We need a semi-automatic cutting table for laminated safety glass, to sell to glaziers and small processors who still turn every sheet over to cut the second ply. One operator should be able to take a sheet off the rack, cut it to size and pass on the piece. Sheets go up to the standard 6.0 x 3.21 m, at most 400 kg, and they arrive standing, so the machine must accept them at 75 degrees or steeper and bring them flat. Cut pieces up to 150 kg leave standing too, at 70 degrees or more. It has to cut 3,700 mm long, in laminates from 3+3 to 8+8 mm with up to 3.04 mm of film.

Strip sizes from 300 to 1,800 mm should be set by the machine and repeat within 1 mm. One scoring pass over the full 3,700 mm should take under 15 seconds. The glass runs at 950 mm, level with the customers' benches. It must fit a bay of 12 x 6.5 m with 4 m clear height, weigh under 4.5 t, and live on a 400 V, 32 A three-phase socket and 6 bar air. Expect splinters and cutting oil everywhere. Openings near anything that closes must satisfy ISO 13857.

We'll build about 20 a year. We have the usual machine builder's shop: turning, milling up to about two metres, folding, laser cutting, welding, sawing, a router, painting and powder coating. Suppliers can do castings, forgings, extrusions, mouldings, rubber, printed parts, gears and plating.

# The design

**What the glass asks for**

The thickest laminate is 8+8 with 3.04 mm of film, so 19 mm and about 43 kg/m². The thinnest is a little over 6 mm. Both plies must be scored on one line, broken, and then the film must be softened and parted. A 400 kg sheet at the full 6.0 x 3.21 m is about 4+4; thicker laminates come in smaller sheets.

The load cases are raising a 400 kg sheet, raising a 150 kg piece 1,800 mm deep, and clamping hard enough to pull the film.

**The glass moves and the bridge stands still**

A travelling bridge over still glass suits single panes. Here tools must also work from below, and a slot for them would have to travel with the bridge. I fix the bridge and float the sheet under it. The decks stop 55 mm short of the cut on each side, which gives the lower tools a 110 mm gap.

Felted plywood decks blow air through 3.2 mm holes on a 200 mm grid. The glass needs only about 4 mbar on average (43 kg/m² x 9.81), and the blowers give 70. Rollers or balls would carry the weight too, but would collect splinters.

Behind the bridge lies a 6,000 x 3,300 mm loading deck. In front lie the stop table and an end table, both 4,100 mm wide.

**Two heads on one shaft**

An upper and a lower carriage run on size 20 profile rails. One upright shaft drives both belts, so the wheels stay opposite each other and their forces cancel in the glass. Two motors would need synchronising for the same result.

A 0.37 kW motor gives 2.5 N m; through 20:1 at 75% and a 39.8 mm pitch radius that is about 940 N. Two light carriages need far less. At 333 mm/s, 3,700 mm takes 11 s.

Each scoring wheel hangs on a 20 mm air piston: 188 N at 6 bar before the spring's share, turned down by a regulator. A 50 mm cylinder presses each breaking roller with up to 1,178 N. That force acts 80 mm from the rail, a moment of 94 N m. Over ball tracks about 20 mm apart it loads each of two blocks with about 2.4 kN, more on the nearer one, against a rating of 17.8 kN.

The bridge is 4,880 mm long and our mills stop at two metres. Each rail therefore lies on a bright steel strip, set straight by jack screws and bedded in epoxy.

**Holding the pane and parting the film**

The front clamp has two 63 mm cylinders that pull it down with 3,500 N together. The rear has four, 7,480 N, so the rear piece stays put while the front one is pulled.

The rear clamp pushes the upper beam up. A 100 x 150 x 6 tube would bow about 1 mm with its ends held rigidly and more than 5 mm with them free. I estimate 1.8 mm. The head's 22 mm stroke then leaves 1.6 mm spare on 3+3 glass.

For the film I weighed a flame, a blade and radiant heat. Burning spirit beside cutting oil is out, and a blade needs an open gap first. A 7.5 kW quartz tube, 3,740 mm long, swings up until its axis is 26 mm below the glass. Then two cylinders draw the front beam, with its clamp and strip of deck, 10 mm away on three short rails.

**Stops that come up through the deck**

Three roller posts rise 25 mm through slots. They stand on a belt-driven beam under the deck, with a braked gearmotor and an absolute encoder. Hand-set stops would be simpler, but would leave the repeat to the operator. Rails of 1,980 mm, less blocks and buffers, leave 1,740 mm of travel, for sizes from 260 to 2,000 mm. Each post shifts 3 mm either way to square the line.

**Standing glass in, standing glass out**

The loading top tilts 83 degrees about a line near its long side, so the sheet stands on its 6 m edge. Tilting about the short side would reach far above 4 m.

Two 63 mm rams at 140 bar, on a lever of 222 mm, give 2 x 43.6 kN x 0.222 m = 19.4 kN m. The sheet takes 400 x 9.81 x 1.155 m = 4.5 kN m. That leaves room for a top of about 1,300 kg; I estimate 1,100 to 1,200.

Two arms in the end table raise the cut piece by 80 degrees. A 150 kg piece 1,800 mm deep needs about 1.4 kN m when flat, arms included. The 40 mm ram gives 2.13 kN m there at 60 bar, and 1.37 at the top, where little load is left. Bending puts up to about 110 MPa into the 50 x 30 x 4 arms of S355. Even the deepest piece passes over the pivot just before the top, so the ram is double-acting. Both tilts have load-holding valves and run only while a button is held.

**Frames for twenty a year**

Moulds and castings don't pay at 20 machines. The frames are sawn S235 tube, welded and painted, with S355 in the arms and the tilt pivots. Plates are laser-cut, housings folded, and boards routed. Aluminium is milled only where something slides or fits. This asks for straight cuts, plain drilled holes, and rivet nuts where walls are too thin to tap. Shims under rail blocks, heads and bridge take up welding error. Some tubes double as air ducts.

Cylinders, rails, belts, motors, pumps, blowers, the wheel holders and the controls are bought, except for a small valve driver board of our own.

**One socket, many consumers**

The heater draws 7,500 / 400 = 19 A; two blowers and two pumps draw 21.6 A. Together they would exceed 32 A, so the controller keeps blowers and pumps off during heating.

Each carriage trails one conduit that unrolls in a trough. Most of the fixed cables run under the cut in a covered tray.

**Building and servicing it**

The main frame is levelled first. The stop drive and the front beam go in, then the bridge with its rear clamp and carriages is lowered on and shimmed level. Decks, end table and loading table follow. A worn scoring wheel pulls out by hand with its holder. Jack screws tension the belts.

**Check against the brief**

- Cut of 3,700 mm: met for scoring (4,140 mm of travel), breaking (3,970) and clamping (3,840). The heater tube is 3,740 mm long overall, so the film at both ends of a full cut is to be tested; if it stays hard, the tube must be longer.
- Laminates 3+3 to 8+8: they pass, with 1 mm to spare under the rear guards, of which the plies' tolerance may take 0.6; if panes bind, these guards must float like the front ones. Scoring 3+3 depends on the estimated bow, which a full calculation must settle; above 3.4 mm the head needs more stroke. Breaking 8+8 with 1,178 N, and parting 3.04 mm of film within 10 mm with no blade, are to be tested; failing that, larger roller cylinders and a blade go in.
- Sheet of 6.0 x 3.21 m and 400 kg: to be tested. The top reaches 83 degrees. The rams' force isn't shown: of their 19.4 kN m, a top of 1,200 kg and the sheet take 13.6 + 4.5 = 18.1 before friction. The top must be weighed, and the lever lengthened if need be. The beams under the rams have little margin. Whether one operator can tip such a sheet from the rack onto the raised deck is to be tested too. Falling back, it would crush him, so a vacuum lifter must hold it until it leans on the deck; whether its hoist fits under 4 m has to be worked out.
- Piece of 150 kg: met, at 80 degrees, if it is long enough to lie on both arms, which stand 1,720 mm apart. Shorter pieces must be lifted off by hand, at up to 43 x 1.72 x 1.8 = 133 kg, so for them it is missed. They need a third arm close beside one of the two; its place has to be worked out, and it costs some deck.
- Sizes 300 to 1,800 mm: met. Repeat within 1 mm: to be tested.
- Scoring pass: met, 11 s.
- Deck height: met, 950 mm.
- Bay: met by the table itself, about 10.5 x 5.9 m, and 3.47 m high with the top raised. Headroom for the lifter's hoist is still open.
- Mass: met. The plan is 3.4 t; a piece-by-piece tally comes nearer 3.9 t.
- Supply: met at 25 A and 6 bar, if the interlock holds.
- Splinters and cutting oil: not shown. Most of the fixed cables are covered and rail blocks have wipers, but the lower rail needs a cover, and the oil's flash point must be checked against the hot tube under the cut.
- ISO 13857: missed. The gap along the rear satisfies it, at 20 mm and 120 mm from the clamp, but a hand can still reach the clamps round their ends and over the front beam. Those places need covers, built clear of the upper carriage, which runs close behind the front beam. The loading top and the tilt arms also close on their frames, guarded only by the held button; their fencing has to be worked out. The model that follows has neither these nor the other changes named in these two lists, and its release waits for all of them. The floating guards and light barrier in front are to be validated.

Weak spots I accept, except where a change is named:

- A sheet resting on the loading ledge starts 21 mm outside the heater, so it must be slid over before cutting.
- Panes longer than 3,300 mm overhang the loading deck. They need a side rest.
- The beams under the tilt rams work near 210 MPa by a rough estimate, in 235 MPa steel. A jam that drives the pump to its relief pressure could bend them. They must be of S355: at the relief's 160 bar, against 140, the estimate rises to 210 x 160 / 140 = 240 MPa, which leaves a margin of 355 / 240 = 1.5. A full calculation must confirm it.
- The separating pull may slip under the front clamp before it reaches its full 3,490 N. If the film then holds, this clamp must get larger cylinders.
- The buttons for the arms have no emergency stop beside them. One must be fitted there, in series with the others.

design.py (build123d, millimetres) builds the pieces and their assembly, and ends with product, the parts list, where each made piece names the folder of its shop programs. Part 1 of 7:

FILE: design.py
"""Semi-automatic cutter for laminated glass, 3700 mm of cut, with tilt arms and a tilting loading table.

x runs along the bridge toward the operator's side, y is the feed from the cut line, z is up from the floor.
"""

import math
from itertools import combinations, groupby

from build123d import *


UP, DOWN, RIGHT, LEFT, BACK, FORE = (0, 0, 1), (0, 0, -1), (1, 0, 0), (-1, 0, 0), (0, 1, 0), (0, -1, 0)
BOTH = (1, -1)


def hollow(w, h, wall):
    return {"type": "box", "w": w, "h": h, "wall": wall, "r": 2 * wall}


def flat(w, h):
    return {"type": "rect", "w": w, "h": h}


def rod(d):
    return {"type": "round", "d": d}


def pipe(d, wall):
    return {"type": "tube", "d": d, "wall": wall}


def channel(w, h, wall):
    return {"type": "channel", "w": w, "h": h, "wall": wall}


def corners(across, along):
    return [(a * across / 2, b * along / 2) for a in BOTH for b in BOTH]


# Screws: clearance holes, and the heads of ISO 4762, ISO 4017 and ISO 7380
CLEAR = {3: 3.4, 4: 4.5, 5: 5.5, 6: 6.6, 8: 9, 10: 11, 12: 13.5, 16: 17.5, 20: 22}
CAP_HEAD = {3: 5.5, 4: 7, 5: 8.5, 6: 10, 8: 13, 10: 16}
HEX_HEAD = {5: (8, 3.5), 6: (10, 4), 8: (13, 5.3), 10: (16, 6.4), 12: (18, 7.5), 16: (24, 10), 20: (30, 12.5)}
BUTTON_HEAD = {3: (5.7, 1.65), 4: (7.6, 2.2), 5: (9.5, 2.75), 6: (10.5, 3.3), 10: (17.5, 5.5)}
NUT_HEIGHT = {6: 5.2, 8: 6.8, 12: 10.8, 16: 14.8, 20: 10}
PLAIN_WASHER = {10: (10.5, 20, 2), 16: (17, 30, 3)}  # ISO 7089
SUNK_HEAD = 2.24  # ISO 10642, times the thread
RIVET_NUT, RIVET_GRIP = {5: (7, 9.4, 11.5), 6: (9, 11.4, 13), 8: (11, 13.4, 15.5)}, 5  # hole, head, length as set
WOOD_SCREW, WOOD_PILOT, PILOT_DEPTH = (4, 50), 2.8, 27

# Stock sections. Along x they measure y by z, along y they measure z by x, upright they measure x by y.
TUBE, DEEP, WALL = 50, 80, 4
RAIL_X = LEG_TUBE = hollow(TUBE, DEEP, WALL)
RAIL_Y = hollow(DEEP, TUBE, WALL)
JOIST_TUBE = hollow(DEEP, TUBE, 3)
SQUARE_TUBE = hollow(TUBE, TUBE, WALL)
DUCT_TUBE = hollow(DEEP, DEEP, WALL)

# Heights and the plan of the tables
FELT_Z, FELT, BOARD = 950, 4, 25
BOARD_Z = FELT_Z - FELT - BOARD
FRAME_TOP = BOARD_Z - BOARD
LOW_UNDER = 50
LOW_Z, LOW_TOP = LOW_UNDER + DEEP / 2, LOW_UNDER + DEEP
LEG_TOP, DUCT_UNDER = FRAME_TOP - TUBE, FRAME_TOP - DEEP
TOP_Z, DUCT_Z = FRAME_TOP - TUBE / 2, FRAME_TOP - DEEP / 2
WIDTH = 4100
MIDDLE = -WIDTH / 2
SIDES_X = (-TUBE / 2, TUBE / 2 - WIDTH)
FRONT, SEAM, STOP_REAR = -3440, -2320, -197
TOP_FRONT = FRONT - TUBE
FEET_X = (-100, MIDDLE, 100 - WIDTH)
FOOT_PAD, FOOT_PAD_LENGTH = flat(40, 12), 80
LEG_BOLTS_Z, LEG_SLEEVE = (250, 650), pipe(20, 3)

# End table
GUARD_LEG_X, PLAIN_LEGS_X = -1140, (-2960, -3095, SIDES_X[1])
END_JOISTS_X = (-90, -1100, -1280, MIDDLE, -2820, -3000, -4010)
END_SCREWS_Y = (-3300, -2540)
GUARD_SPAN_X, GUARD_SPAN_Z, GUARD_SHEET = (-1490, -1115), (45, 700), 3
GUARD_SCREWS = ((-1440, LOW_Z), (GUARD_LEG_X, LOW_Z), (GUARD_LEG_X, 400), (GUARD_LEG_X, 650))
STATION, STATION_Z, STATION_SCREWS = (74, 150, 60), 765, ((20, 62), (-20, -62))
UNIT_HOLES, UNIT_BASE = (270, 300), (330, 360, 6)  # the feet of blower and power pack
BLOWER_AT, PUMP_AT = (-2765, -3000), (-245, -2760)
BLOWER_MOUNT, BLOWER_OUTLET = (40, 30), (-110, 280, 400)
AIR_PORT, AIR_STUB, AIR_STUB_LENGTH = 50, pipe(60, 3), 40
DUCT_LINKS_X, DUCT_SLEEVE = (-900, -1800, -2600, -3400), (45, 50.8, 24)

# Main frame
SIDE_RAIL_END, CROSS_RAILS_Y, BACK_RAIL_Y = 20, (-1300, -315), 215
FAR_END = -5270
OUTRIGGER_FOOT_X = FAR_END + 70
BACK_FEET_X = (-300, MIDDLE, FEET_X[2], OUTRIGGER_FOOT_X)
SIDE_TOP_TUBE, WEAR_STRIP = hollow(100, TUBE, WALL), flat(40, 3)
BAY_FRONT, BAY_REAR = SEAM + DEEP, STOP_REAR - TUBE
BAY, BAY_Y = BAY_REAR - BAY_FRONT, (BAY_FRONT + BAY_REAR) / 2
MOTOR_JOIST_X = -1680
STOP_JOISTS_X = (-130, -420, -540, -1020, -1140, MOTOR_JOIST_X, -2220, -2340, -3195, -3650)
RAKE, RAKE_FOOT_Y = 30, -630
TRESTLES_X = (-190, -2080, -3970)
SLEEPER_TUBE = hollow(DEEP, 100, WALL)
SLEEPER_SPAN = (CROSS_RAILS_Y[1] + TUBE / 2, BACK_RAIL_Y - TUBE / 2)
PEDESTAL, PEDESTAL_Y, PEDESTAL_WEB_X = channel(200, 75, 8), -190, 40
PEDESTAL_CAP, PEDESTAL_CAP_X, PROP_X = (150, 210, 10), -28, -55
POST_TUBE, TIE_TUBE, TIE_Z = hollow(100, 100, 5), hollow(100, 100, WALL), 245
POST_CAP, BRIDGE_PAD, PAD_LENGTH, PAD_BOLTS = flat(100, 12), flat(100, 15), 220, corners(170, 50)
LOWER_TROUGH, LOWER_TROUGH_SPAN = channel(60, 30, 3), (-4400, -100)
STOP_TROUGH_X, CABLE_TRAY, CABLE_COVER_Z, REAR_HOSE_Z, BRIDGE_SHIM = -1250, channel(160, 30, 2), 220, 258, 6

# Decks
EDGE = 25
EDGE_STRIP = flat(EDGE, FELT_Z - FRAME_TOP)
EDGE_SCREW_Z = BOARD_Z + BOARD / 2
AIR_PITCH, AIR_HOLE, FELT_HOLE = 200, 3.2, 10
CHANNEL_WIDTH, CHANNEL_DEPTH, THIN_BOARD = 40, 10, 15
SCREW_INSET = 60
SLOTS_X, SLOT, SLOT_START = (-480, -1080, -2280), 20, -2160
ARMS_X, ARM_SLOT = (-1190, -2910), 50
END_DEPTH = SEAM - TOP_FRONT - EDGE
END_Y = SEAM - END_DEPTH / 2
CORNER_WIDTH, CENTRE_WIDTH = -ARMS_X[0] - ARM_SLOT / 2 - EDGE, ARMS_X[0] - ARMS_X[1] - ARM_SLOT
CORNERS_X = (-EDGE - CORNER_WIDTH / 2, EDGE + CORNER_WIDTH / 2 - WIDTH)
EDGE_SCREWS, CENTRE_EDGE_SCREWS = (-500, 0, 500), (-750, -250, 250, 750)
STOP_DEPTH, STOP_Y = STOP_REAR - SEAM, (STOP_REAR + SEAM) / 2
STOP_SEAMS_X = (-TUBE, SLOTS_X[1] - SLOT / 2, SLOTS_X[2] - SLOT / 2, STOP_JOISTS_X[-2], -WIDTH)
STOP_PANELS_X = [(a + b) / 2 for a, b in zip(STOP_SEAMS_X, STOP_SEAMS_X[1:])]
GAP_EDGE = 55  # from the cut line to the decks on both sides
DECK_RING, DECK_RING_AT, DECK_SLIT, DECK_SLIT_AT = (220, 280, 2), (-720, -350), (100, 10), (-245, -1525)


def end_panel(width, screws_x, pilots):
    return {"size": (width, END_DEPTH), "inlet": END_DEPTH / 2 - DEEP / 2, "slots": (), "pilots": pilots,
            "screws": [(x, y - END_Y) for x in screws_x for y in END_SCREWS_Y]}


def stop_panel(k):
    width = STOP_SEAMS_X[k] - STOP_SEAMS_X[k + 1]
    inlet = DEEP / 2 - STOP_DEPTH / 2
    return {"size": (width, STOP_DEPTH), "inlet": inlet, "pilots": {},
            "slots": [x - STOP_PANELS_X[k] for x in SLOTS_X if STOP_SEAMS_X[k + 1] < x < STOP_SEAMS_X[k]],
            "screws": [(s * (width / 2 - SCREW_INSET), y) for s in BOTH for y in (inlet, (STOP_DEPTH - TUBE) / 2)]}


CORNER_PANEL = end_panel(CORNER_WIDTH, [x - CORNERS_X[0] for x in END_JOISTS_X[:2]], dict.fromkeys((FORE, RIGHT, LEFT), EDGE_SCREWS))
CENTRE_PANEL = end_panel(CENTRE_WIDTH, [x - MIDDLE for x in END_JOISTS_X[2:5]], {FORE: CENTRE_EDGE_SCREWS})
FIRST_PANEL, SECOND_PANEL, PLAIN_PANEL = stop_panel(0), stop_panel(1), stop_panel(2)

# Profile rail 20 with its blocks
RAIL_WIDTH, RAIL_HEIGHT, RAIL_WAIST, RAIL_PITCH, RAIL_END, RAIL_SEAT = 20, 17.5, 14.6, 60, 30, 9
BLOCK_HEIGHT, BLOCK_WIDTH, BLOCK_LENGTH, BLOCK_HOLES, BLOCK_THREAD = 30, 44, 77.5, corners(36, 32), 7
BLOCK_PITCH, BLOCK_SHIM = 82.5, (50, BLOCK_WIDTH, 4)
RAIL_BUFFER = (20, 12)
BUFFER_REACH = (BLOCK_PITCH + BLOCK_LENGTH + RAIL_BUFFER[0]) / 2

# Compact cylinders, ISO 21287
CLAMP_CYLINDER = {"bore": 63, "stroke": 30, "side": 75.5, "length": 79, "holes": 56.5, "screw": 6, "rod": 16, "nose": 8, "thread": 10}
PULL_CYLINDER = {**CLAMP_CYLINDER, "stroke": 10, "length": 59}
ROLLER_CYLINDER = {**CLAMP_CYLINDER, "bore": 50, "stroke": 25, "side": 65.5, "length": 70, "holes": 46.5}
LIFT_CYLINDER = {"bore": 32, "stroke": 25, "side": 47, "length": 69, "holes": 32.5, "screw": 5, "rod": 12, "nose": 7, "thread": 8}
ROD_THREAD, REAR_THREAD, PORT_INSET, FITTING = 20, 18, 8, (12, 15)

# AT10 belts, 25 wide, on pulleys of 25 teeth; FYTB 25 flange units; keys to DIN 6885
PULLEY_TEETH, BELT_PITCH, PULLEY_D, BELT_WIDTH, BELT_BACK = 25, 10, 77.7, 25, 2
BELT_R, BELT_RATIO = PULLEY_D / 2 + BELT_BACK, 360 / (PULLEY_TEETH * BELT_PITCH)
PULLEY_FACE, PULLEY_FLANGE, PULLEY_HUB, PULLEY_SCREW_Z = 28, (86, 1.5), (50, 14), 22.5
PULLEY_MIDDLE = PULLEY_HUB[1] / 2
SHAFT, SHAFT_END, KEY, KEY_HEIGHT, KEY_LENGTH, KEY_SEAT, HUB_SEAT = 25, 42, 8, 7, 45, 4, 3.3
FLANGE_UNIT, FLANGE_BOLTS, FLANGE_HUB, FLANGE_SCREW_Z = (130, 70, 16), 99, 30, 34.5
GEAR_BOLTS, GEAR_FLANGE, GEAR_LENGTH, WORM_AT = corners(84, 76), 8, 118, (40, 79)
GEAR_HUB, IDLER_SLEEVE = 18, (10.2, 20, 34)
WASHER = (8.4, 21, 4)  # DIN 7349

# Bridge
BRIDGE_SPAN, RAIL_FACE, BRIDGE_DEPTH, BRIDGE_WALL = (-4550, 330), 80, 100, 6
RAIL_STRIP, RAIL_BED, JACK_PITCH, JACK_OFFSET = flat(30, 8), flat(20, 2), 4, 6  # no mill takes the bridge, so its rail seats are bedded in epoxy
BRIDGE_FACE = RAIL_FACE + RAIL_STRIP["h"] + RAIL_BED["h"]
BRIDGE_Y, BRIDGE_BACK = BRIDGE_FACE + BRIDGE_DEPTH / 2, BRIDGE_FACE + BRIDGE_DEPTH
UPPER_TUBE, LOWER_TUBE = hollow(BRIDGE_DEPTH, 150, BRIDGE_WALL), hollow(BRIDGE_DEPTH, 200, BRIDGE_WALL)
COLUMN_TUBE, STRUT_TUBE, DECK_ARM_TUBE = hollow(140, BRIDGE_DEPTH, BRIDGE_WALL), hollow(60, 60, WALL), hollow(80, 40, 3)
BRIDGE_TOP, LOWER_TOP = 1240, BOARD_Z - THIN_BOARD - DECK_ARM_TUBE["w"]
UPPER_UNDER, BRIDGE_UNDER = BRIDGE_TOP - UPPER_TUBE["h"], LOWER_TOP - LOWER_TUBE["h"]
UPPER_Z, LOWER_Z = (BRIDGE_TOP + UPPER_UNDER) / 2, (LOWER_TOP + BRIDGE_UNDER) / 2
BEAM_SPAN = (BRIDGE_SPAN[0] + COLUMN_TUBE["w"], BRIDGE_SPAN[1] - COLUMN_TUBE["w"])
FAR_X, NEAR_X = BRIDGE_SPAN[0] + COLUMN_TUBE["w"] / 2, BRIDGE_SPAN[1] - COLUMN_TUBE["w"] / 2
STRUTS_X = (BEAM_SPAN[0] + 40, BEAM_SPAN[1] - 40)
COLUMN_CAP, MOTOR_CAP_DEPTH, SHAFT_PASSAGE = 10, 140, 36
TENSION_SLOT, BEARING_SLIDE, SLIDE_BOLTS, JACK_SCREW = 8, (136, 100, 10), ((-45, 50), (45, 50)), 55
PULLEY_WINDOW, BELT_PASSAGE = (96, 54, 8), 36
HOOD, HOOD_NOTCH, HOOD_SCREWS, HOOD_SPACER = (114, 102, 24), (31, 16), (-41, 41), pipe(10, 2)
TENSION_LUG, TENSION_LUG_HEIGHT, TENSION_LUG_X, TENSION_SCREW_Z = flat(12, 30), 30, NEAR_X - 89, COLUMN_CAP + 6
POST_TOP = BRIDGE_UNDER - BRIDGE_PAD["h"] - BRIDGE_SHIM - POST_CAP["h"]
UPPER_TROUGH, UPPER_TROUGH_SPAN, UPPER_TROUGH_Z = channel(100, 80, 3), (-4400, 100), 1095
UPPER_TROUGH_Y = BRIDGE_BACK + UPPER_TROUGH["w"] / 2
TROUGH_BOLTS_X, TROUGH_BOLT_Z, BEAM_SLEEVE = [-30 - 315 * k for k in range(14)], 1155, pipe(12, 2.5)
SENSORS_X, SENSOR, SENSOR_SCREWS = (-50, -4050, -4160), (26, 60, 26), (-20, 20)

# Carriages: z is measured from the wheel's tip, x from the head's axis
PARKED_X, UPPER_TIP, LOWER_TIP = 60, 975, 930
RAIL_RISE, BELT_RISE = 137, 217
RAILS_Z, BELTS_Z = (UPPER_TIP + RAIL_RISE, LOWER_TIP - RAIL_RISE), (UPPER_TIP + BELT_RISE, LOWER_TIP - BELT_RISE)
BRIDGE_RAIL_HOLES, BUFFERS_X = 78, (160, 160 - 72 * RAIL_PITCH)
RAIL_FIRST_X = (BUFFERS_X[0], BUFFERS_X[0] + 2 * RAIL_PITCH)
RAIL_HOLES_X = [[first - k * RAIL_PITCH for k in range(BRIDGE_RAIL_HOLES)] for first in RAIL_FIRST_X]
CARRIAGE_RANGE = (BUFFERS_X[1] + BUFFER_REACH - PARKED_X, BUFFERS_X[0] - BUFFER_REACH - PARKED_X)
PLATE, PLATE_SPAN_X, PLATE_SPAN_Z = 10, (-135, 70), (30, 395)
PLATE_BACK = RAIL_FACE - BLOCK_HEIGHT
PLATE_FACE = PLATE_BACK - PLATE
PLATE_SHOULDER, PLATE_SINK = (35, 175), 5.5
PLATE_BLOCK_SCREWS = [(s * BLOCK_PITCH / 2 + x, RAIL_RISE + z) for s in BOTH for x, z in BLOCK_HOLES]
BELT_GRIP, BELT_SPACER, BELT_CLAMP, BELT_SCREWS = (160, 55), 28, 6, corners(60, 38)
BELT_GRIP_X, GRIP_TEETH, TOOTH_GAP, TOOTH_FLANK = -5, 16, (5, 2.5), 30  # eight teeth hold each end of a belt with 1470 N
SHAFT_Y = PLATE_BACK + BELT_SPACER + BELT_R
VALVE_BLOCK, VALVE_BLOCK_AT, VALVE_SCREWS = (80, 27, 100), (-85, 265), (-40, 40)
REGULATOR, REGULATORS_AT, REGULATOR_SCREWS = (56, 27, 50), ((0, 290), (-45, 355)), (-21, 21)  # for the scoring and the breaking force
CONDUIT, CONDUIT_X, CONDUIT_RISE, CONDUIT_Y, CONDUIT_PLATE = 28, -110, 360, (UPPER_TROUGH_Y, 10), 12
CONDUIT_SCREWS_Z = (CONDUIT_RISE - 15, CONDUIT_RISE + 15)
OILER_X, EDGE_SENSOR_AT = 10, (-37.5, 75)  # scoring runs toward -x, so the sensor meets each edge 39 before the wheels

# Scoring head
WHEEL, WHEEL_TRAIL = (5.6, 1.1, 1.4), 1.5
SWIVEL_BEARING, SWIVEL_Z = (4, 6.9, 13, 5), 14  # 624: bore, inner ring, outside, width
CUP_WIDTH, CUP_SPAN_Y, CUP_SPAN, CUP_RELIEF = 20, (-10, 25), (7, 38), (10, 4)
CROSS_BAR, CROSS_SLOT, POST_RING = (3, 36), (6, 5), (2.5, 1)
SWIVEL_SWING = round(math.degrees(math.asin(CROSS_SLOT[0] / math.hypot(*CROSS_BAR)) - math.atan2(*CROSS_BAR)), 1)
HEAD_DOWEL, HEAD_DOWEL_Y, HEAD_DOWEL_SEAT, HEAD_DOWEL_GUIDE, PISTON_TOMMY = (5, 50), 15, 12, (5.1, 36), (3, 45)
HEAD_WIDTH, HEAD_NOSE, HEAD_SPAN, HEAD_SHIM = 45, -22, (42, 134), 2
HEAD_BACK = PLATE_FACE - HEAD_SHIM
HEAD_BORE, HEAD_ROD, HEAD_STROKE, HEAD_FLOOR, PISTON = 20, 10, 22, 72, 12  # the stroke takes up the bow of the clamped bridge; the wheels stay 1 apart
COLLAR_TOP = HEAD_SPAN[1] - PISTON - HEAD_STROKE
COLLAR_INSIDE, COLLAR_BORE, COLLAR_TIGHT = 16, 19, 0.05
PISTON_GROOVE, PISTON_STUD, PISTON_RELIEF, SEAL_RECESS, HEAD_CAP_THREAD = (16.5, 2.5), 9, (4.6, 2), (25, 1.6), 12
HEAD_SPRING = {"wire": 1.4, "outer": 15, "active_coils": 12, "free_length": 71, "fitted_length": HEAD_SPAN[1] - PISTON - HEAD_FLOOR}
HEAD_SCREWS, HEAD_CAP, HEAD_CAP_SCREWS = [(x, 80 + z) for x, z in corners(33, 44)], (HEAD_WIDTH, 40, 12), corners(32, 28)
HEAD_VENT, VENT_Z, CAP_CHAMBER = 3, COLLAR_TOP + 2, 16
RUNNING, TIGHT, BEARING_TIGHT = 0.05, 0.02, 0.01

# Breaking roller
ROLLER_X, ROLLER, ROLLER_LAND, ROLLER_BEVEL = -85, (50, 14), 4, 3
ROLLER_BEARING, ROLLER_SHOULDER = (8, 12.5, 22, 7), 19  # 608
FORK_WIDTH, FORK_SPAN_Y, FORK_SPAN_Z, FORK_GAP, FORK_ROOF = 30, (-20.2, PLATE_FACE - 0.2), (15, 75), 20, 63
ROLLER_SPACER = (8.2, 12, (FORK_GAP - ROLLER_BEARING[3]) / 2 - RUNNING)
SHELF_BAR, SHELF_LENGTH, SHELF_SCREWS = flat(25, 65), 72, (-10, 10)
SHELF_Z = FORK_SPAN_Z[1] + ROLLER_CYLINDER["nose"] + ROLLER_CYLINDER["length"]
SHELF_MID = SHELF_Z + SHELF_BAR["w"] / 2

# Pull beam and front clamp
PULL_TUBE, PULL_Y, PULL_X, PULL_HALF = hollow(80, 200, 6), -130, -2100, 2105
PULL_UNDER, PULL_Z = BOARD_Z - PULL_TUBE["h"], BOARD_Z - PULL_TUBE["h"] / 2
PULL_FACE, PULL_BACK = PULL_Y - PULL_TUBE["w"] / 2, PULL_Y + PULL_TUBE["w"] / 2
SHOE, SHOE_HOLES, SHOE_Y, PULL_BLOCKS_Y = flat(40, 12), 4, -180, (-235, -140)
SHOE_UNDER = PULL_UNDER - SHOE["h"]
CAP_TOP = SHOE_UNDER - BLOCK_HEIGHT - BLOCK_SHIM[2]
PULL_CYLINDERS_X, PULL_CYLINDER_Z, PULL_LUG, PULL_LUG_SPAN = (-780, -3420), 775, flat(80, 12), (745, 880)
PULL_PANEL = {"size": ((WIDTH - TUBE) / 2, 130), "inlet": None, "slots": (), "pilots": {}, "screws": [(x, -10) for x in (-900, 0, 900)]}
PULL_PANELS = [(-TUBE - PULL_PANEL["size"][0] * k, -GAP_EDGE - PULL_PANEL["size"][1] / 2) for k in (0.5, 1.5)]
CLAMP_TUBE = hollow(80, 140, 6)
CLAMP_PAD, CLAMP_CROWN, PAD_PITCH = (1920, 20, 14), 2, 36
ROCKER_BUSH, ROCKER_FLANGE, ROCKER_HOLE = (10.5, 14, 12.8), (20, 3), 15
CLAMP_UNDER = FELT_Z + CLAMP_CYLINDER["stroke"] + CLAMP_PAD[2]
CLAMP_Z, CLAMP_TOP = CLAMP_UNDER + CLAMP_TUBE["h"] / 2, CLAMP_UNDER + CLAMP_TUBE["h"]
CLAMP_POST, CLAMP_POST_SPAN, CLAMP_FLAT = channel(80, 80, 6), (660, 1048), flat(80, 12)
CLAMP_CYLINDER_Z = CLAMP_POST_SPAN[1] + CLAMP_FLAT["h"]
YOKE_Z = CLAMP_CYLINDER_Z + CLAMP_CYLINDER["length"] + CLAMP_CYLINDER["nose"] + CLAMP_CYLINDER["stroke"] + PLAIN_WASHER[10][2]
CLAMP_END_GAP, CLAMP_TONGUE, CLAMP_TONGUE_LENGTH, GROOVE = 30, flat(20, 15), 100, 20.3
CLAMP_GUIDE, CLAMP_GUIDE_LENGTH, CLAMP_GROOVE, CLAMP_GUIDE_SCREWS = flat(60, 25), 65, 14, corners(40, 42)
CLAMP_HALF = PULL_HALF - CLAMP_END_GAP - CLAMP_FLAT["h"]
CLAMP_TONGUE_Z, CLAMP_GUIDE_Z, CLAMP_END_UNDER, YOKE_TIP = 1035, 1015, 980, 65
GUARD_EDGE_Z, FINGER_EDGE_Z = FELT_Z + 20, FELT_Z + 23  # the thickest laminate, 19, passes under the guards
FINGER_GUARD, FINGER_GUARDS_X, FINGER_SCREWS_X, FINGER_SCREW_Z = (1995, 59, 3), (PULL_X + 1000, PULL_X - 1000), (-900, -300, 300, 900), 1014
FINGER_LIFT, SHOULDER_SCREW, SHOULDER_HEAD, BARRIER_Z = 16, (8, 4, 9), (13, 3.1), GUARD_EDGE_Z + 2  # DIN 923 M6
HOSE_CLIPS_X, HOSE_CLIP = (-330, -720, -2300, -3920), (20, 44, 34)
PAD_EYE_X, PAD_EYE, PAD_EYE_HOOP, PAD_EYE_SCREWS = -425, (150, 30, 3), (8, 32, 90), (-60, 60)

# Rear clamp and rear deck
REAR_BAR, CLAMP_RUBBER, RUBBER_HOLE, ANVIL_TUBE = flat(60, 12), (1920, 60, 8), 22, hollow(40, 80, 3)
REAR_BAR_UNDER = FELT_Z + CLAMP_CYLINDER["stroke"] + CLAMP_RUBBER[2]
REAR_CYLINDERS_X, REAR_GUIDES_X = [MIDDLE + 1000 * k for k in (1.5, 0.5, -0.5, -1.5)], [MIDDLE + x for x in (1300, 340, -340, -1300)]
REAR_TONGUE, REAR_TONGUE_LENGTH, REAR_GUIDE, REAR_GUIDE_LENGTH, REAR_GROOVE, REAR_GUIDE_SCREWS = flat(40, 20), 55, flat(50, 75), 80, 50, (-25, 25)
REAR_CLAMP_SCREWS = ([(x + s * CLAMP_CYLINDER["holes"] / 2, s * CLAMP_CYLINDER["holes"] / 2) for x in REAR_CYLINDERS_X for s in BOTH]
                     + [(x, y) for x in REAR_GUIDES_X for y in REAR_GUIDE_SCREWS])
ACCESS_HOLE, REAR_GUARD, REAR_GUARD_SCREWS, REAR_GUARD_SCREW_Z, REAR_GUARD_SLOT = 16, (1950, 160, 2), (-900, -300, 300, 900), 1115, 6
GUIDE_PIN, TOMMY_HOLE, TOMMY_INSET = 16, 5, 11
GUIDE_BUSH = (16, 18, 17, 24, 1)  # bore, outside, length, flange, its thickness
DECK_ARM_PITCH = 880
REAR_PANEL = {"size": (1895, 505), "inlet": 100, "port": 300, "grid": (8, 2), "slots": (), "pilots": dict.fromkeys((RIGHT, LEFT), (-180, 180)),
              "screws": [(x, y) for x in (-DECK_ARM_PITCH, 0, DECK_ARM_PITCH) for y in (0, 190)]}
REAR_Y = GAP_EDGE + REAR_PANEL["size"][1] / 2
REAR_PANELS_X = [MIDDLE + s * REAR_PANEL["size"][0] / 2 for s in BOTH]
DECK_ARM_SPAN = (BRIDGE_FACE + 10, 540)
REAR_STUBS_X, SPIGOT_FLANGE = (-2600, REAR_PANELS_X[1] + REAR_PANEL["port"]), (90, 3)

# Heater, in its working position about its shaft
BEARING_BAR, BEARING_WIDTH, BEARING_RISE, BEARING_SCREWS = flat(60, 45), 20, 28, (-20, 20)
HEATER_Y, HEATER_Z, HEATER_SWING = PULL_BACK + BEARING_RISE, 885, 120
REFLECTOR_LENGTH, REFLECTOR_BASE, REFLECTOR_SIDE, REFLECTOR_ANGLE, REFLECTOR_SHEET = 1245, 20, 26, 70, 1
REFLECTORS_X = [MIDDLE + 1250 * k for k in (1, 0, -1)]
HEATER_ARM, HEATER_ARM_TOP, HEATER_ARM_PITCH, HEATER_HUB = 12, 23, 1120, 32
HEATER_ARMS_X = [x + s * HEATER_ARM_PITCH / 2 for x in REFLECTORS_X for s in BOTH]
HEATER_BLOCKS_X = (HEATER_ARMS_X[0] + 17.5, MIDDLE + 625, MIDDLE - 625, HEATER_ARMS_X[-1] - 17.5)
HEATER_TUBE, HEATER_TUBE_RISE, HOLDER_FOOT, PINION_PIN_X = (11, 3740), 15, 4, 18
HOLDERS_X, REFLECTOR_GROWTH, SPRING_PIN, HEATER_EARTH = [HEATER_ARMS_X[k] for k in (0, 2, 3, 5)], 4, (5, 28), (30, 6.5)
SWIVEL_DRIVE, SWIVEL_DRIVE_X, SWIVEL_DRIVE_SCREWS = (100, 54, 70), -4090, ((-10, 20), (-85, -20))
SWIVEL_PORTS = (-30, -60)
HEATER_SHAFT_SPAN = (SWIVEL_DRIVE_X + 5, HEATER_BLOCKS_X[0] + 17.5)

# Sizing stops
TRACK_TUBE, TRACKS_X = hollow(150, TUBE, 5), (SIDES_X[0], -2735)
TRACK_UNDER, TRACK_Z = LEG_TOP - TRACK_TUBE["w"], LEG_TOP - TRACK_TUBE["w"] / 2
STOP_X, STOP_HALF = sum(TRACKS_X) / 2, (TRACKS_X[0] - TRACKS_X[1] - TUBE) / 2
STOP_RAIL_Z, STOP_RAIL_HOLES, STOP_SHAFT_Z, STOP_SHAFTS_Y = 785, 33, 730, (-2255, -245)
STOP_TRAVEL = (STOP_RAIL_HOLES - 1) * RAIL_PITCH / 2 - BUFFER_REACH
IDLER_HANGER, IDLER_HANGER_SPAN, IDLER_BOLTS, IDLER_TAKE_UP = 10, (-45, 150), ((-30, -25), (-30, 25)), 5
CHEEK, CHEEK_DROP, SHAFT_SLOT, BELT_OFFSET = 12, 65, 28, 17.5
CHEEKS_X = [x + s * (TUBE / 2 + IDLER_HANGER + CHEEK / 2) for x, s in zip((STOP_JOISTS_X[1], STOP_JOISTS_X[7]), BOTH)]
STOP_BELTS_X, STOP_BELT_Y = [x + s * (CHEEK / 2 + BELT_OFFSET) for x, s in zip(CHEEKS_X, BOTH)], sum(STOP_SHAFTS_Y) / 2
STOP_TUBE, STOP_PLATE, STOP_PLATE_HEAD, STOP_PLATE_STEM = hollow(70, 60, 5), 10, (160, 50), 80
BELT_SEAT, CONDUIT_LUG, CONDUIT_DROP = flat(BELT_GRIP[1], 10), 10, 35
STOP_TOP = STOP_SHAFT_Z - BELT_R - BELT_SEAT["h"]
LIFT_CYLINDERS_X, LIFT_BAR, LIFT_OVERHANG = (-780, -2150), flat(40, 15), 25
LIFT_Z = STOP_TOP + LIFT_CYLINDER["length"] + LIFT_CYLINDER["nose"]
STOP_PIN, STOP_PIN_LENGTH, STOP_THREAD, STOP_STUD, STOP_RELIEF, STOP_TOMMY = 30, 165, 16, 56, (13, 4.15), 8
STOP_FINGER, STOP_REACH, STOP_ADJUST = flat(40, 20), 105, 3
STOP_POST_LENGTH, STOP_SOCKET, STOP_BLADE, STOP_BLADE_START = BOARD_Z - LIFT_Z - LIFT_BAR["h"] - STOP_FINGER["h"], 32, 16, 75
STOP_ROLLER, STOP_SPIGOT, STOP_SLEEVE = (18, 20), (10, 24), rod(45)
PULLEY_GUARD, BELT_NOTCH, GUARD_PILLARS = (104, 104, 52), (9, 33), ((-42, 42), (-42, -42))
MOTOR_BRACKET, MOTOR_BRACKET_SPAN = (120, 10), (-60, 150)
MOTOR_BRACKET_X = MOTOR_JOIST_X + TUBE / 2

# Circlips to DIN 471: thickness, groove, groove's width, outside
CIRCLIP = {10: (1, 9.6, 1.3, 14), 20: (1.2, 19, 1.3, 25), 30: (1.5, 28.6, 1.6, 37)}
PIN_END, PIN_PLAY, PIN_CLEARANCE = 2, 0.2, 0.1

# Tilt arms, on UCP208 pillow blocks
PILLOW_RISE, PILLOW_FOOT, PILLOW_BOLTS, PILLOW_SCREW = 49.2, (184, 54, 18), 137, 22
ARM_PIVOT_Y, ARM_PIVOT_Z, ARM_SWING = TOP_FRONT - PILLOW_RISE, 755, 80
HANGERS_X, HANGER_BAR, HANGER_UNDER = (-1005, -3095), flat(TUBE, TUBE), 620
JACK_LUG, JACK_LUG_LENGTH, JACK_INSET = flat(12, 40), 32, 12
ARM_TUBE, ARM_TUBE_HALF = pipe(76.1, 4), 1007
JOURNAL = ((68, -20), (76, 10), (50, 18), (40, 72))  # diameter, and where it ends
ARM_SECTION, ARM_SPAN, ARM_UNDER, ARM_FELT = hollow(50, 30, WALL), (-3550, SEAM - 15), FRAME_TOP + 1, 2
STANDOFF, STANDOFF_FOOT, STANDOFF_HEAD = 15, (-25, 46), (-10, 45)
ARM_CRANK, FIN, FIN_WIDTH, FIN_LAP, FIN_NOSE = 300, 5, 160, 35, 25
ARM_RAM = {"bore": 40, "rod": 25, "stroke": 400, "closed": 575, "tube": 50, "pin": 20, "eye": 25}
CATCH, CATCH_SPAN, CATCH_PIN, CATCH_SWING, CATCH_RISE = flat(30, 8), (-25, 75), 10, 95, 8
CATCH_DROP = (CATCH["w"] + CATCH_PIN) / 2
CATCH_PINS = ((-CATCH_SPAN[0], CATCH_RISE), (CATCH_DROP / math.tan(math.radians(90 - CATCH_SWING / 2)) - CATCH_SPAN[0], CATCH_RISE - CATCH_DROP))
CATCH_SPRING = {"wire": 2, "outer": 15, "active_coils": 3, "free_length": 20, "fitted_length": 14}  # 150 N, for 7 to 10 N at the tip
ARM_RAM_Y, ARM_EAR, ARM_EAR_RISE = -3040, flat(FIN, 50), 60

# Pedal
PEDAL_X, PEDAL_BLOCKS_Y, PEDAL_LEVERS_Y = 25, (-1290, -10), (-1198, -102)
PEDAL_SHELF, PEDAL_SHELF_SPAN = flat(40, 10), (-45, 60)
PEDAL_Y, PEDAL_Z = sum(PEDAL_BLOCKS_Y) / 2, LOW_TOP + PEDAL_SHELF["h"] + BEARING_RISE
PEDAL_HALF = (PEDAL_BLOCKS_Y[1] - PEDAL_BLOCKS_Y[0] - BEARING_WIDTH) / 2 - 1.5
PEDAL_TUBE, PEDAL_STUB, PEDAL_LEVER = pipe(25, 4), (17, 30, 25), 8
TREAD, TREAD_AT = flat(5, 60), (60, -48.5)
PEDAL_OUTLINE = ((-65, LOW_TOP - PEDAL_Z), (-45, LOW_TOP - PEDAL_Z), (-10, -24), (32, -46), (88, -46), (88, -38), (15, 22), (-15, 22), (-65, -20))
PEDAL_TAIL, TAIL_SLOT, SPRING_AT, PEDAL_SWING = (70, 40, 8), (20, 14), (SIDES_X[0], -835), 15
PEDAL_SPRING = {"wire": 2, "outer": 30, "active_coils": 7, "free_length": 120, "fitted_length": 38}  # 45 to 90 N over the tread's 14 mm
SPRING_SEAT_Z, SPRING_STEM, SPRING_BOSS, SPRING_HEAD, SPRING_STUD, SPRING_RELIEF = PEDAL_Z + PEDAL_TAIL[2] / 2, 12, 25, (36, 6), 18, (6.2, 2.5)
SPRING_BOSS_Z = (PEDAL_Z + (PEDAL_X - SPRING_AT[0] + SPRING_BOSS / 2) * math.tan(math.radians(PEDAL_SWING))
                 + PEDAL_TAIL[2] / 2 / math.cos(math.radians(PEDAL_SWING)))
PEDAL_SWITCH, PEDAL_SWITCH_Y = (TUBE, 60, 90), -1235

# Panel, sheet holder and position display
SHEET, BUTTON_HOLE, LID_PLAY = 1.5, 22.5, 0.2
PANEL, PANEL_X, PANEL_UNDER, PANEL_BACK, PANEL_FRONT = (400, 205, 100), 90, 1455, 200, 3
PANEL_POST, PANEL_FOOT, PANEL_FOOT_LENGTH, PANEL_FOOT_SCREWS = hollow(40, 40, 3), flat(60, 8), 100, (-36, 36)
PANEL_SCREWS, PANEL_PILLAR = corners(372, 177), rod(12)
BUTTONS = [(-88 + 40 * k, y) for y in (35, -45) for k in range(7)]
KNOB_AT, RED_BUTTON_AT, STOP_BUTTON_AT, LAMP_AT = BUTTONS[5], BUTTONS[7], (-148, 30), (-148, -35)
PANEL_GLANDS, STRIP, STRIP_SCREWS, PANEL_STIFFENER = ((-40, -70), (-90, -70)), (290, 20, 14), (-156, 156), flat(6, 90)
HOLDER, HOLDER_AT, HOLDER_TAB, HOLDER_SHEET = (230, 340), (-325, 62), (80, 180), 3
HOLDER_SCREWS = ((-160, 40), (-160, -40))
DISPLAY, DISPLAY_AT, DISPLAY_TILT, DISPLAY_LID, DISPLAY_WINDOW = (155, 150, 135), (-140, 1200), 40, 32, 92
DISPLAY_STUB, DISPLAY_PLATE, DISPLAY_SCREWS, LID_SCREW_DROP = hollow(90, 60, 3), (150, 120, 5), corners(100, 90), 20

# Switch cabinet
CABINET, CABINET_WALL, CABINET_BACK = (600, 250, 600), 2, 70
CABINET_X = FAR_END + CABINET[0] / 2
CABINET_BOLTS = [(x, y - CABINET[1] / 2) for x, y in corners(400, 130)]
MOUNTING_PLATE, MOUNTING_SCREWS, MOUNTING_BOSS = (550, 550, 3), corners(510, 510), 15
DIN_RAIL, DIN_ROWS, DIN_SCREWS = (470, 35, 7.5), (180, 10, -160), (-225, 225)  # EN 60715 top-hat rail
DEVICE_DEPTH = 90
DRIVER_BOARD, DRIVER_AT, DRIVER_HOLES, DRIVER_RISE, DRIVER_TERMINALS = (100, 70, 1.6), (170, 10), corners(90, 60), 20, 28
GLANDS = [(y, row + z) for row in DIN_ROWS for z in (35, 0, -35) for y in (-170, -215)] + [(y, z) for z in (95, -75, 250, -230, -265) for y in (-170, -215)]
PLATE_EARTH, FRAME_EARTH_X, BEAM_EARTH_X = (106, -75), -4500, -4150
LOCK_WASHER, LUG_RING, LUG_BARREL = (6.4, 11, 0.7), (6.4, 12, 1.5), (8, 10, 24)  # DIN 6798 A and DIN 46234
VALVE_TERMINAL, VALVE_TERMINAL_AT, ROOF_SCREWS = (100, 220, 27), (200, -125), (-100, 100)
ROOF_UNITS_X = {"Valve terminal": VALVE_TERMINAL_AT[0], "Dump valve": 20, "Air service unit": -100, "Shut-off valve": -220}
ROOF_HOLES = [(x, VALVE_TERMINAL_AT[1] + y, CABINET[2] / 2) for x in ROOF_UNITS_X.values() for y in ROOF_SCREWS]

# Loading table
LOAD_X, LOAD_FRONT, LOAD_LENGTH = -1805, 635, 6000
LOAD_Y, LOAD_TOP = LOAD_FRONT + LOAD_LENGTH / 2, BOARD_Z - THIN_BOARD
LOAD_SIDE_TUBE, LOAD_DUCT_TUBE, LOAD_RIB_TUBE = hollow(100, 80, 3), hollow(100, 160, WALL), RAIL_X
LOAD_UNDER, LOAD_Z = LOAD_TOP - LOAD_SIDE_TUBE["w"], LOAD_TOP - LOAD_SIDE_TUBE["w"] / 2
LOAD_BAY, LOAD_HALF, LOAD_SCREW_REACH = 1200, 1650, (40, 1620)
LOAD_PANEL = {"size": (LOAD_BAY, LOAD_HALF), "inlet": LOAD_SCREW_REACH[0] - LOAD_HALF / 2, "slots": (), "pilots": {BACK: (-300, 300)},
              "screws": [(s * (LOAD_BAY / 2 - SCREW_INSET), r - LOAD_HALF / 2) for s in BOTH for r in LOAD_SCREW_REACH]}
LOAD_BAYS = [LOAD_BAY * k for k in range(-2, 3)]
LOAD_SCREWS_Y = [y + s * (LOAD_BAY / 2 - SCREW_INSET) for y in LOAD_BAYS for s in BOTH]
DUCT_CAP = 5
LOAD_RIBS_Y = [(TUBE - LOAD_LENGTH) / 2 + DUCT_CAP, *[y + LOAD_BAY / 2 for y in LOAD_BAYS[:-1]], (LOAD_LENGTH - TUBE) / 2 - DUCT_CAP]
LOAD_SIDE_REACH = LOAD_HALF + EDGE - LOAD_SIDE_TUBE["h"] / 2
LOAD_EDGE_STRIP, LOAD_EDGE_SCREWS = flat(EDGE, FELT_Z - LOAD_TOP), [600 * k for k in range(-2, 3)]
LOAD_ARM_TUBE, LOAD_ARM_HALF, LOAD_ARM_BEVEL = hollow(80, 120, WALL), 1545, 60
LOAD_ARMS_Y = [LOAD_Y + 1600 * k for k in (-1.5, -0.5, 0.5, 1.5)]
OUTER_ARMS_Y, RAM_ARMS_Y = LOAD_ARMS_Y[::3], LOAD_ARMS_Y[1:3]
RAM_ARM_TUBE, RAM_BEAM_TUBE, RAM_BRACE, BRACE_SLOPE, BRACE_FOOT_X = hollow(80, 120, 6), hollow(DEEP, DEEP, 6), hollow(TUBE, 40, WALL), 30, -1350
LEDGE_BAR, LEDGE_RUBBERS, LEDGE_RUBBER = flat(5, 70), 3, 4
LEDGE_STRIP = flat(EDGE - LEDGE_BAR["w"], LEDGE_BAR["h"])
LEDGE_RISE = LEDGE_STRIP["h"] - LOAD_EDGE_STRIP["h"]
LOAD_ARM_UNDER = LOAD_UNDER - LOAD_ARM_TUBE["h"]
EAR_BAR, EAR_RISE, EAR_NOSE, EAR_GAP, PIVOT_GAP = flat(80, 12), 66, 36, 40, 50
TILT_X, TILT_Z, TILT_SWING, REST_X = -650, LOAD_ARM_UNDER - EAR_RISE, 83, -2940  # the raised top stays 125 off the floor
PIVOT_POST, PIVOT_POST_TOP, CHEEK_RISE, PIVOT_LUG = hollow(80, PIVOT_GAP, WALL), 550, 170, flat(80, 35)
PIVOT_BUSH, PIVOT_WASHER = (30, 34, 16, 42, 2), (30.2, 42, 2.5)
TILT_RAM = {"bore": 63, "rod": 35, "stroke": 510, "closed": 715, "tube": 75, "pin": 30, "eye": 35}
PIVOT_PINS = {"Arm ram pin": (ARM_RAM["pin"], ARM_SECTION["h"] + 2 * FIN), "Tilt pin": (TILT_RAM["pin"], EAR_GAP + 2 * EAR_BAR["h"]),
              "Hinge pin": (TILT_RAM["pin"], PIVOT_GAP + 2 * EAR_BAR["h"]),
              "Catch pivot pin": (CATCH_PIN, ARM_SECTION["h"] + CATCH["h"] + CATCH_SPRING["fitted_length"] + 2 * (PLAIN_WASHER[10][2] - PIN_PLAY))}
TILT_CRANK, TILT_RAM_X = 380, -1620
REST_BUFFER, TIE_PLATE_LENGTH, TIE_BOLTS, ANCHOR_LUG = (50, 20), 160, (-60, 60), (65, 40, 6)
LOAD_BLOWER_AT, LOAD_STUB_Y, LOAD_PUMP_AT = (LOAD_X + BLOWER_OUTLET[0], 3450), 4100, (-2300, 2035)
STOP_BOX, STOP_BOX_Z, STOP_BOX_SCREWS = (68, 68, 53), 605, ((20, 27), (-20, -27))

# Bought units
HEX_KEY = {3: 2.5, 4: 3, 5: 4, 6: 5, 8: 6, 10: 8}
PITCH = {3: 0.5, 4: 0.7, 5: 0.8, 6: 1, 8: 1.25, 10: 1.5, 16: 2, 20: 2.5}
FOOT_BASE, FOOT_NECK, FOOT_SPINDLES = 80, 22, {"Levelling foot": 80, "Long levelling foot": 160}
CYLINDER_END, CYLINDER_PISTON, SENSOR_GROOVE, RAM_PISTON = 14, 12, (4, 5), 35
FLANGE_RING, PILLOW_RING = (33.7, 4.7, 38.8), (51.8, -19, 30.2)  # outside, from, to
WORM, WORM_WHEEL, HOLLOW_SHAFT = 17, (62, 20), 35
MOTOR_FLANGE, MOTOR_D, MOTOR_SPAN, MOTOR_COWL, MOTOR_ROTOR = 160, 125, (80, 250), (140, 50), (66, 120, 200)  # IEC 71 B5
TERMINAL_BOX, BRAKE, ENCODER, ENCODER_STUB = (80, 80, 110), (125, 50), (58, 40), 25
MOTOR_END = MOTOR_SPAN[1] + MOTOR_COWL[1]
VOLUTE, BLOWER_AXIS, BLOWER_MOTOR = (480, 160), 260, (200, 400)
TANK, TANK_LID, TANK_SCREWS, PUMP_MOTOR, PUMP_VALVE = (260, 260, 340), 12, [(95, 95), (95, -95), (-35, 95), (-35, -95)], (150, 200), (70, 110, 70)
TANK_TOP = UNIT_BASE[2] + TANK[2]
BOX_FLOOR, STATION_BUTTONS = 10, 50
FOOT_SWITCH, FOOT_SWITCHES_AT = (114, 65, 30), ((370, -15), (450, 150))
DOOR_DEPTH, DOOR_VENTS = 20, ((-130, -170), (130, 170))
GLAND_HEIGHT, GLAND_THREAD = 27, 9
LEGEND = (30, 52, 1)
CLIP_AT, CLIP_SCREWS, PAPER = (HOLDER_AT[0], 218), (-35, 35), (210, 297, 0.5)
DEVICES = {  # width, and the row and place of each
    "Isolator": (54, [(0, -185)]), "Control breaker": (54, [(0, -130), (2, 70)]), "Main breaker": (54, [(0, -75)]),
    "Safety relay": (22.5, [(0, -36), (0, 82)]), "Main contactor": (45, [(0, -1), (0, 45)]),
    "Power supply": (60, [(1, -182)]), "Controller": (240, [(1, -25)]), "Earth terminal": (20, [(1, 106)]),
    "Inverter": (72, [(2, -170), (2, -85)]), "Heater breaker": (36, [(2, -25)]), "Heater relay": (45, [(2, 20)]),
    "Table contactor": (45, [(row, x) for row in (2, 0) for x in (120, 166)])}
ISOLATOR_AT = (DEVICES["Isolator"][1][0][1], DIN_ROWS[0])
INLET_AT, INLET_SCREWS, TERMINAL_VALVES, AIR_PORTS = (-170, 180), corners(70, 70), [24 * k for k in range(-3, 4)], (50, 85)
CLIP_HOSES, VALVE_PORTS_Z, HANDLE_SHAFT = (26, 12), (13, 47), 6


# ---------------------------------------------------------------- features that many pieces share

SECTION_PLANES = {"X": Plane.YZ, "Y": Plane.ZX, "Z": Plane.XY}
STANDING = (Align.CENTER, Align.CENTER, Align.MIN)
HANGING = (Align.CENTER, Align.CENTER, Align.MAX)


def at(x, y, z, way=UP):
    """A place whose z points that way."""
    return Plane((x, y, z), x_dir=BACK if way[0] else RIGHT, z_dir=way).location


def stock(section, axis, start, end):
    """Extrudes a stock section along an axis."""
    kind, wall = section["type"], section.get("wall")
    with BuildSketch(SECTION_PLANES[axis].offset(start)) as outline:
        if kind in ("round", "tube"):
            Circle(section["d"] / 2)
            if wall:
                Circle(section["d"] / 2 - wall, mode=Mode.SUBTRACT)
        elif kind == "rect":
            Rectangle(section["w"], section["h"])
        elif kind == "box":
            RectangleRounded(section["w"], section["h"], section["r"])
            RectangleRounded(section["w"] - 2 * wall, section["h"] - 2 * wall, section["r"] - wall, mode=Mode.SUBTRACT)
        elif kind == "channel":
            Rectangle(section["w"], section["h"], align=(Align.CENTER, Align.MIN))
            with Locations((0, wall)):
                Rectangle(section["w"] - 2 * wall, section["h"], align=(Align.CENTER, Align.MIN), mode=Mode.SUBTRACT)
        else:
            Rectangle(section["w"], section["h"], align=Align.MIN)
            with Locations((wall, wall)):
                Rectangle(section["w"], section["h"], align=Align.MIN, mode=Mode.SUBTRACT)
    extrude(outline.sketch, amount=end - start)


def saw_cut(point, keep):
    """Cuts a member off at a slant; what lies toward keep stays."""
    split(bisect_by=Plane(point, z_dir=keep))


def holes(d, depth, face, points):
    """Holes into a face that looks that way."""
    with Locations(*[at(*p, face) for p in points]):
        Cylinder(d / 2, depth, align=HANGING, mode=Mode.SUBTRACT)


def countersinks(d, face, points):
    with Locations(*[at(*p, face) for p in points]):
        Cone(1, d / 2, d / 2 - 1, align=HANGING, mode=Mode.SUBTRACT)


def rivet_holes(thread, wall, face, points):
    """Seats for countersunk rivet nuts, where a wall is too thin to tap."""
    hole, head, length = RIVET_NUT[thread]
    holes(hole, wall, face, points)
    countersinks(head, face, points)


def bosses(d, height, face, points):
    with Locations(*[at(*p, face) for p in points]):
        Cylinder(d / 2, height, align=STANDING)


def block(xs, ys, zs, mode=Mode.ADD):
    with Locations((xs[0], ys[0], zs[0])):
        Box(xs[1] - xs[0], ys[1] - ys[0], zs[1] - zs[0], align=Align.MIN, mode=mode)


def about(size, centre=0):
    return centre - size / 2, centre + size / 2


def turned(*outline):
    """Revolves an outline of (diameter, z) about z."""
    with BuildSketch(Plane.XZ) as half:
        Polygon(*[(d / 2, z) for d, z in outline], align=None)
    revolve(half.sketch, Axis.Z)


def sleeve(bore, outside, length, edge=0.3):
    turned((bore, 0), (outside - 2 * edge, 0), (outside, edge), (outside, length - edge), (outside - 2 * edge, length), (bore, length))


def rail_holes(count):
    return [(k - (count - 1) / 2) * RAIL_PITCH for k in range(count)]


def cylinder_holes(size):
    return corners(size["holes"], size["holes"])

def mitred_ends():
    """Mitres a rail that spans the table's width; its long side looks toward -y."""
    saw_cut((SIDES_X[0], 0, 0), (-1, -1, 0))
    saw_cut((SIDES_X[1], 0, 0), (1, -1, 0))


def spindle_holes(places):
    holes(CLEAR[20], WALL, DOWN, [(x, 0, -DEEP / 2) for x in places])


# ---------------------------------------------------------------- end table

def make_low_cross_rail():
    with BuildPart() as rail:
        stock(RAIL_X, "X", -WIDTH, 0)
        mitred_ends()
        spindle_holes(FEET_X)
    return rail.part


def make_front_low_rail():
    with BuildPart() as rail:
        add(make_low_cross_rail())
        rivet_holes(6, WALL, FORE, [(x, -TUBE / 2, 0) for x, z in GUARD_SCREWS[:2]])
        holes(CLEAR[20], WALL, UP, [(MIDDLE, 0, DEEP / 2)])
    return rail.part


def make_end_side_rail():
    with BuildPart() as rail:
        stock(RAIL_Y, "Y", *about(SEAM - FRONT))
        for s in BOTH:
            saw_cut((0, s * (SEAM - FRONT - TUBE) / 2, 0), (1, -s, 0))
    return rail.part


def make_low_joist():
    with BuildPart() as joist:
        stock(RAIL_Y, "Y", *about(SEAM - FRONT - 2 * TUBE))
    return joist.part


def make_bearer():
    with BuildPart() as bearer:
        add(make_low_joist())
        rivet_holes(8, WALL, UP, [(0, y, DEEP / 2) for y in about(UNIT_HOLES[1], BLOWER_AT[1] - (FRONT + SEAM) / 2)])
    return bearer.part


def make_leg():
    with BuildPart() as leg:
        stock(LEG_TUBE, "Z", 0, LEG_TOP - LOW_TOP)
    return leg.part


def make_corner_leg():
    with BuildPart() as leg:
        add(make_leg())
        rivet_holes(5, WALL, RIGHT, [(TUBE / 2, y, STATION_Z + z - LOW_TOP) for y, z in STATION_SCREWS])
    return leg.part


def make_guard_leg():
    with BuildPart() as leg:
        add(make_leg())
        rivet_holes(6, WALL, FORE, [(0, -DEEP / 2, z - LOW_TOP) for x, z in GUARD_SCREWS[2:]])
    return leg.part


def make_bolted_leg():
    with BuildPart() as leg:
        add(make_leg())
        holes(LEG_SLEEVE["d"], DEEP, FORE, [(0, -DEEP / 2, z - LOW_TOP) for z in LEG_BOLTS_Z])
    return leg.part


def make_leg_sleeve():
    """Keeps the bolt from crushing the leg."""
    with BuildPart() as tube:
        stock(LEG_SLEEVE, "Y", *about(DEEP))
    return tube.part


def make_short_leg():
    with BuildPart() as leg:
        stock(LEG_TUBE, "Z", 0, DUCT_UNDER - LOW_TOP)
    return leg.part


def make_front_top_rail():
    with BuildPart() as rail:
        stock(SQUARE_TUBE, "X", -WIDTH, 0)
        mitred_ends()
    return rail.part


def make_end_top_rail():
    with BuildPart() as rail:
        stock(SQUARE_TUBE, "Y", 0, SEAM - TOP_FRONT)
        saw_cut((0, TUBE / 2, 0), (1, 1, 0))
    return rail.part


def make_end_duct():
    """The rear top rail, which carries the air to the deck and on to the stop table."""
    with BuildPart() as duct:
        stock(DUCT_TUBE, "X", TUBE - WIDTH, -TUBE)
        holes(AIR_PORT, WALL, UP, [(x, 0, DEEP / 2) for x in (*CORNERS_X, MIDDLE)])
        holes(AIR_PORT, WALL, BACK, [(x, DEEP / 2, 0) for x in DUCT_LINKS_X])
        holes(AIR_PORT, WALL, DOWN, [(BLOWER_AT[0] + BLOWER_OUTLET[0], 0, -DEEP / 2)])
    return duct.part


def make_air_stub():
    with BuildPart() as stub:
        stock(AIR_STUB, "Z", -AIR_STUB_LENGTH, 0)
    return stub.part


def make_end_joist():
    with BuildPart() as joist:
        stock(SQUARE_TUBE, "Y", 0, SEAM - DEEP - FRONT)
        rivet_holes(6, WALL, UP, [(0, y - FRONT, TUBE / 2) for y in END_SCREWS_Y])
    return joist.part


def make_foot_pad():
    with BuildPart() as pad:
        stock(FOOT_PAD, "X", *about(FOOT_PAD_LENGTH))
        Hole(20 / 2)
    return pad.part


def make_guard_plate():
    with BuildPart() as guard:
        with BuildSketch():
            RectangleRounded(GUARD_SPAN_X[1] - GUARD_SPAN_X[0], GUARD_SPAN_Z[1] - GUARD_SPAN_Z[0], 4, align=Align.MIN)
            with Locations(*[(x - GUARD_SPAN_X[0], z - GUARD_SPAN_Z[0]) for x, z in GUARD_SCREWS]):
                Circle(CLEAR[6] / 2, mode=Mode.SUBTRACT)
        extrude(amount=GUARD_SHEET)
    return guard.part


# ---------------------------------------------------------------- tilt arms

def make_hanger():
    with BuildPart() as hanger:
        stock(HANGER_BAR, "Z", HANGER_UNDER - ARM_PIVOT_Z, LEG_TOP - ARM_PIVOT_Z)
        holes(16, TUBE, FORE, [(0, -TUBE / 2, z) for z in about(PILLOW_BOLTS)])
    return hanger.part


def make_hanger_tie():
    with BuildPart() as tie:
        stock(SQUARE_TUBE, "X", 0, HANGERS_X[0] - GUARD_LEG_X)
    return tie.part


def make_jack_lug():
    with BuildPart() as lug:
        stock(JACK_LUG, "Y", JACK_INSET - JACK_LUG_LENGTH, JACK_INSET)
        Hole(10 / 2)
    return lug.part


def make_arm_tube():
    with BuildPart() as tube:
        stock(ARM_TUBE, "X", -ARM_TUBE_HALF, ARM_TUBE_HALF)
    return tube.part


def make_arm_journal():
    (plug, back), (collar, face), (neck, shoulder), (seat, end) = JOURNAL
    with BuildPart() as journal:
        turned((0, back), (plug - 2, back), (plug, back + 1), (plug, 0), (collar, 0), (collar, face - 1), (collar - 2, face),
               (neck, face), (neck, shoulder), (seat - 0.02, shoulder), (seat - 0.02, end - 1), (seat - 2, end), (0, end))
    return journal.part


def make_arm_standoff():
    top = ARM_UNDER - ARM_PIVOT_Z
    with BuildPart() as standoff:
        with BuildSketch():
            Polygon((STANDOFF_FOOT[0], 0), (STANDOFF_FOOT[1], 0), (STANDOFF_HEAD[1], top), (STANDOFF_HEAD[0], top), align=None)
            Circle(ARM_TUBE["d"] / 2, mode=Mode.SUBTRACT)
        extrude(amount=STANDOFF)
    return standoff.part


def make_tilt_arm():
    with BuildPart() as arm:
        stock(ARM_SECTION, "Y", 0, ARM_SPAN[1] - ARM_SPAN[0])
        holes(CATCH_PIN, ARM_SECTION["h"], RIGHT, [(ARM_SECTION["h"] / 2, y, z) for y, z in CATCH_PINS])
    return arm.part


def make_arm_catch():
    """Flipped up past centre, it carries the pane's lower edge; one pin stops it both ways, and a spring presses it on the arm."""
    with BuildPart() as catch:
        stock(CATCH, "Y", *CATCH_SPAN)
        holes(CATCH_PIN + PIN_CLEARANCE, CATCH["h"], RIGHT, [(CATCH["h"] / 2, 0, 0)])
    return catch.part


def make_catch_pin():
    with BuildPart() as pin:
        stock(rod(CATCH_PIN), "X", -ARM_SECTION["h"] / 2 - CATCH["h"], ARM_SECTION["h"] / 2)
    return pin.part


def make_catch_pivot_pin():
    with BuildPart() as pin:
        grooved_pin(*PIVOT_PINS["Catch pivot pin"])
    return pin.part


def make_catch_spring():
    with BuildPart() as spring:
        coil(CATCH_SPRING)
    return spring.part


def make_arm_felt():
    with BuildPart() as felt:
        with BuildSketch():
            Rectangle(ARM_SECTION["h"] - 4, ARM_SPAN[1] - ARM_SPAN[0], align=(Align.CENTER, Align.MIN))
        extrude(amount=ARM_FELT)
    return felt.part


def make_arm_fin():
    top = ARM_UNDER - ARM_PIVOT_Z + FIN_LAP
    with BuildPart() as fin:
        with BuildSketch() as outline:
            Polygon((-FIN_NOSE, -FIN_NOSE), (FIN_NOSE, -FIN_NOSE), (FIN_WIDTH / 2, top), (-FIN_WIDTH / 2, top), align=None)
            fillet(outline.vertices().group_by(Axis.Y)[0], FIN_NOSE)
        extrude(amount=FIN)
        Hole(ARM_RAM["pin"] / 2)
    return fin.part


def make_arm_ram_ear():
    with BuildPart() as ear:
        stock(ARM_EAR, "Z", -ARM_EAR_RISE, FIN_NOSE)
        holes(ARM_RAM["pin"], FIN, RIGHT, [(FIN / 2, 0, 0)])
    return ear.part


def grooved_pin(d, grip):
    """A pivot pin with a circlip groove at each end."""
    thick, groove, width, outside = CIRCLIP[d]
    shank, start = d - PIN_CLEARANCE, grip / 2 + PIN_PLAY
    end = start + width + PIN_END
    side = [(shank, start), (groove, start), (groove, start + width), (shank, start + width), (shank, end - 0.5), (shank - 1, end), (0, end)]
    turned(*side, *[(across, -z) for across, z in reversed(side)])


def make_arm_ram_pin():
    with BuildPart() as pin:
        grooved_pin(*PIVOT_PINS["Arm ram pin"])
    return pin.part


# ---------------------------------------------------------------- main frame

def make_main_side_rail():
    with BuildPart() as rail:
        stock(RAIL_Y, "Y", 0, SIDE_RAIL_END - SEAM)
        saw_cut((0, TUBE / 2, 0), (1, 1, 0))
    return rail.part
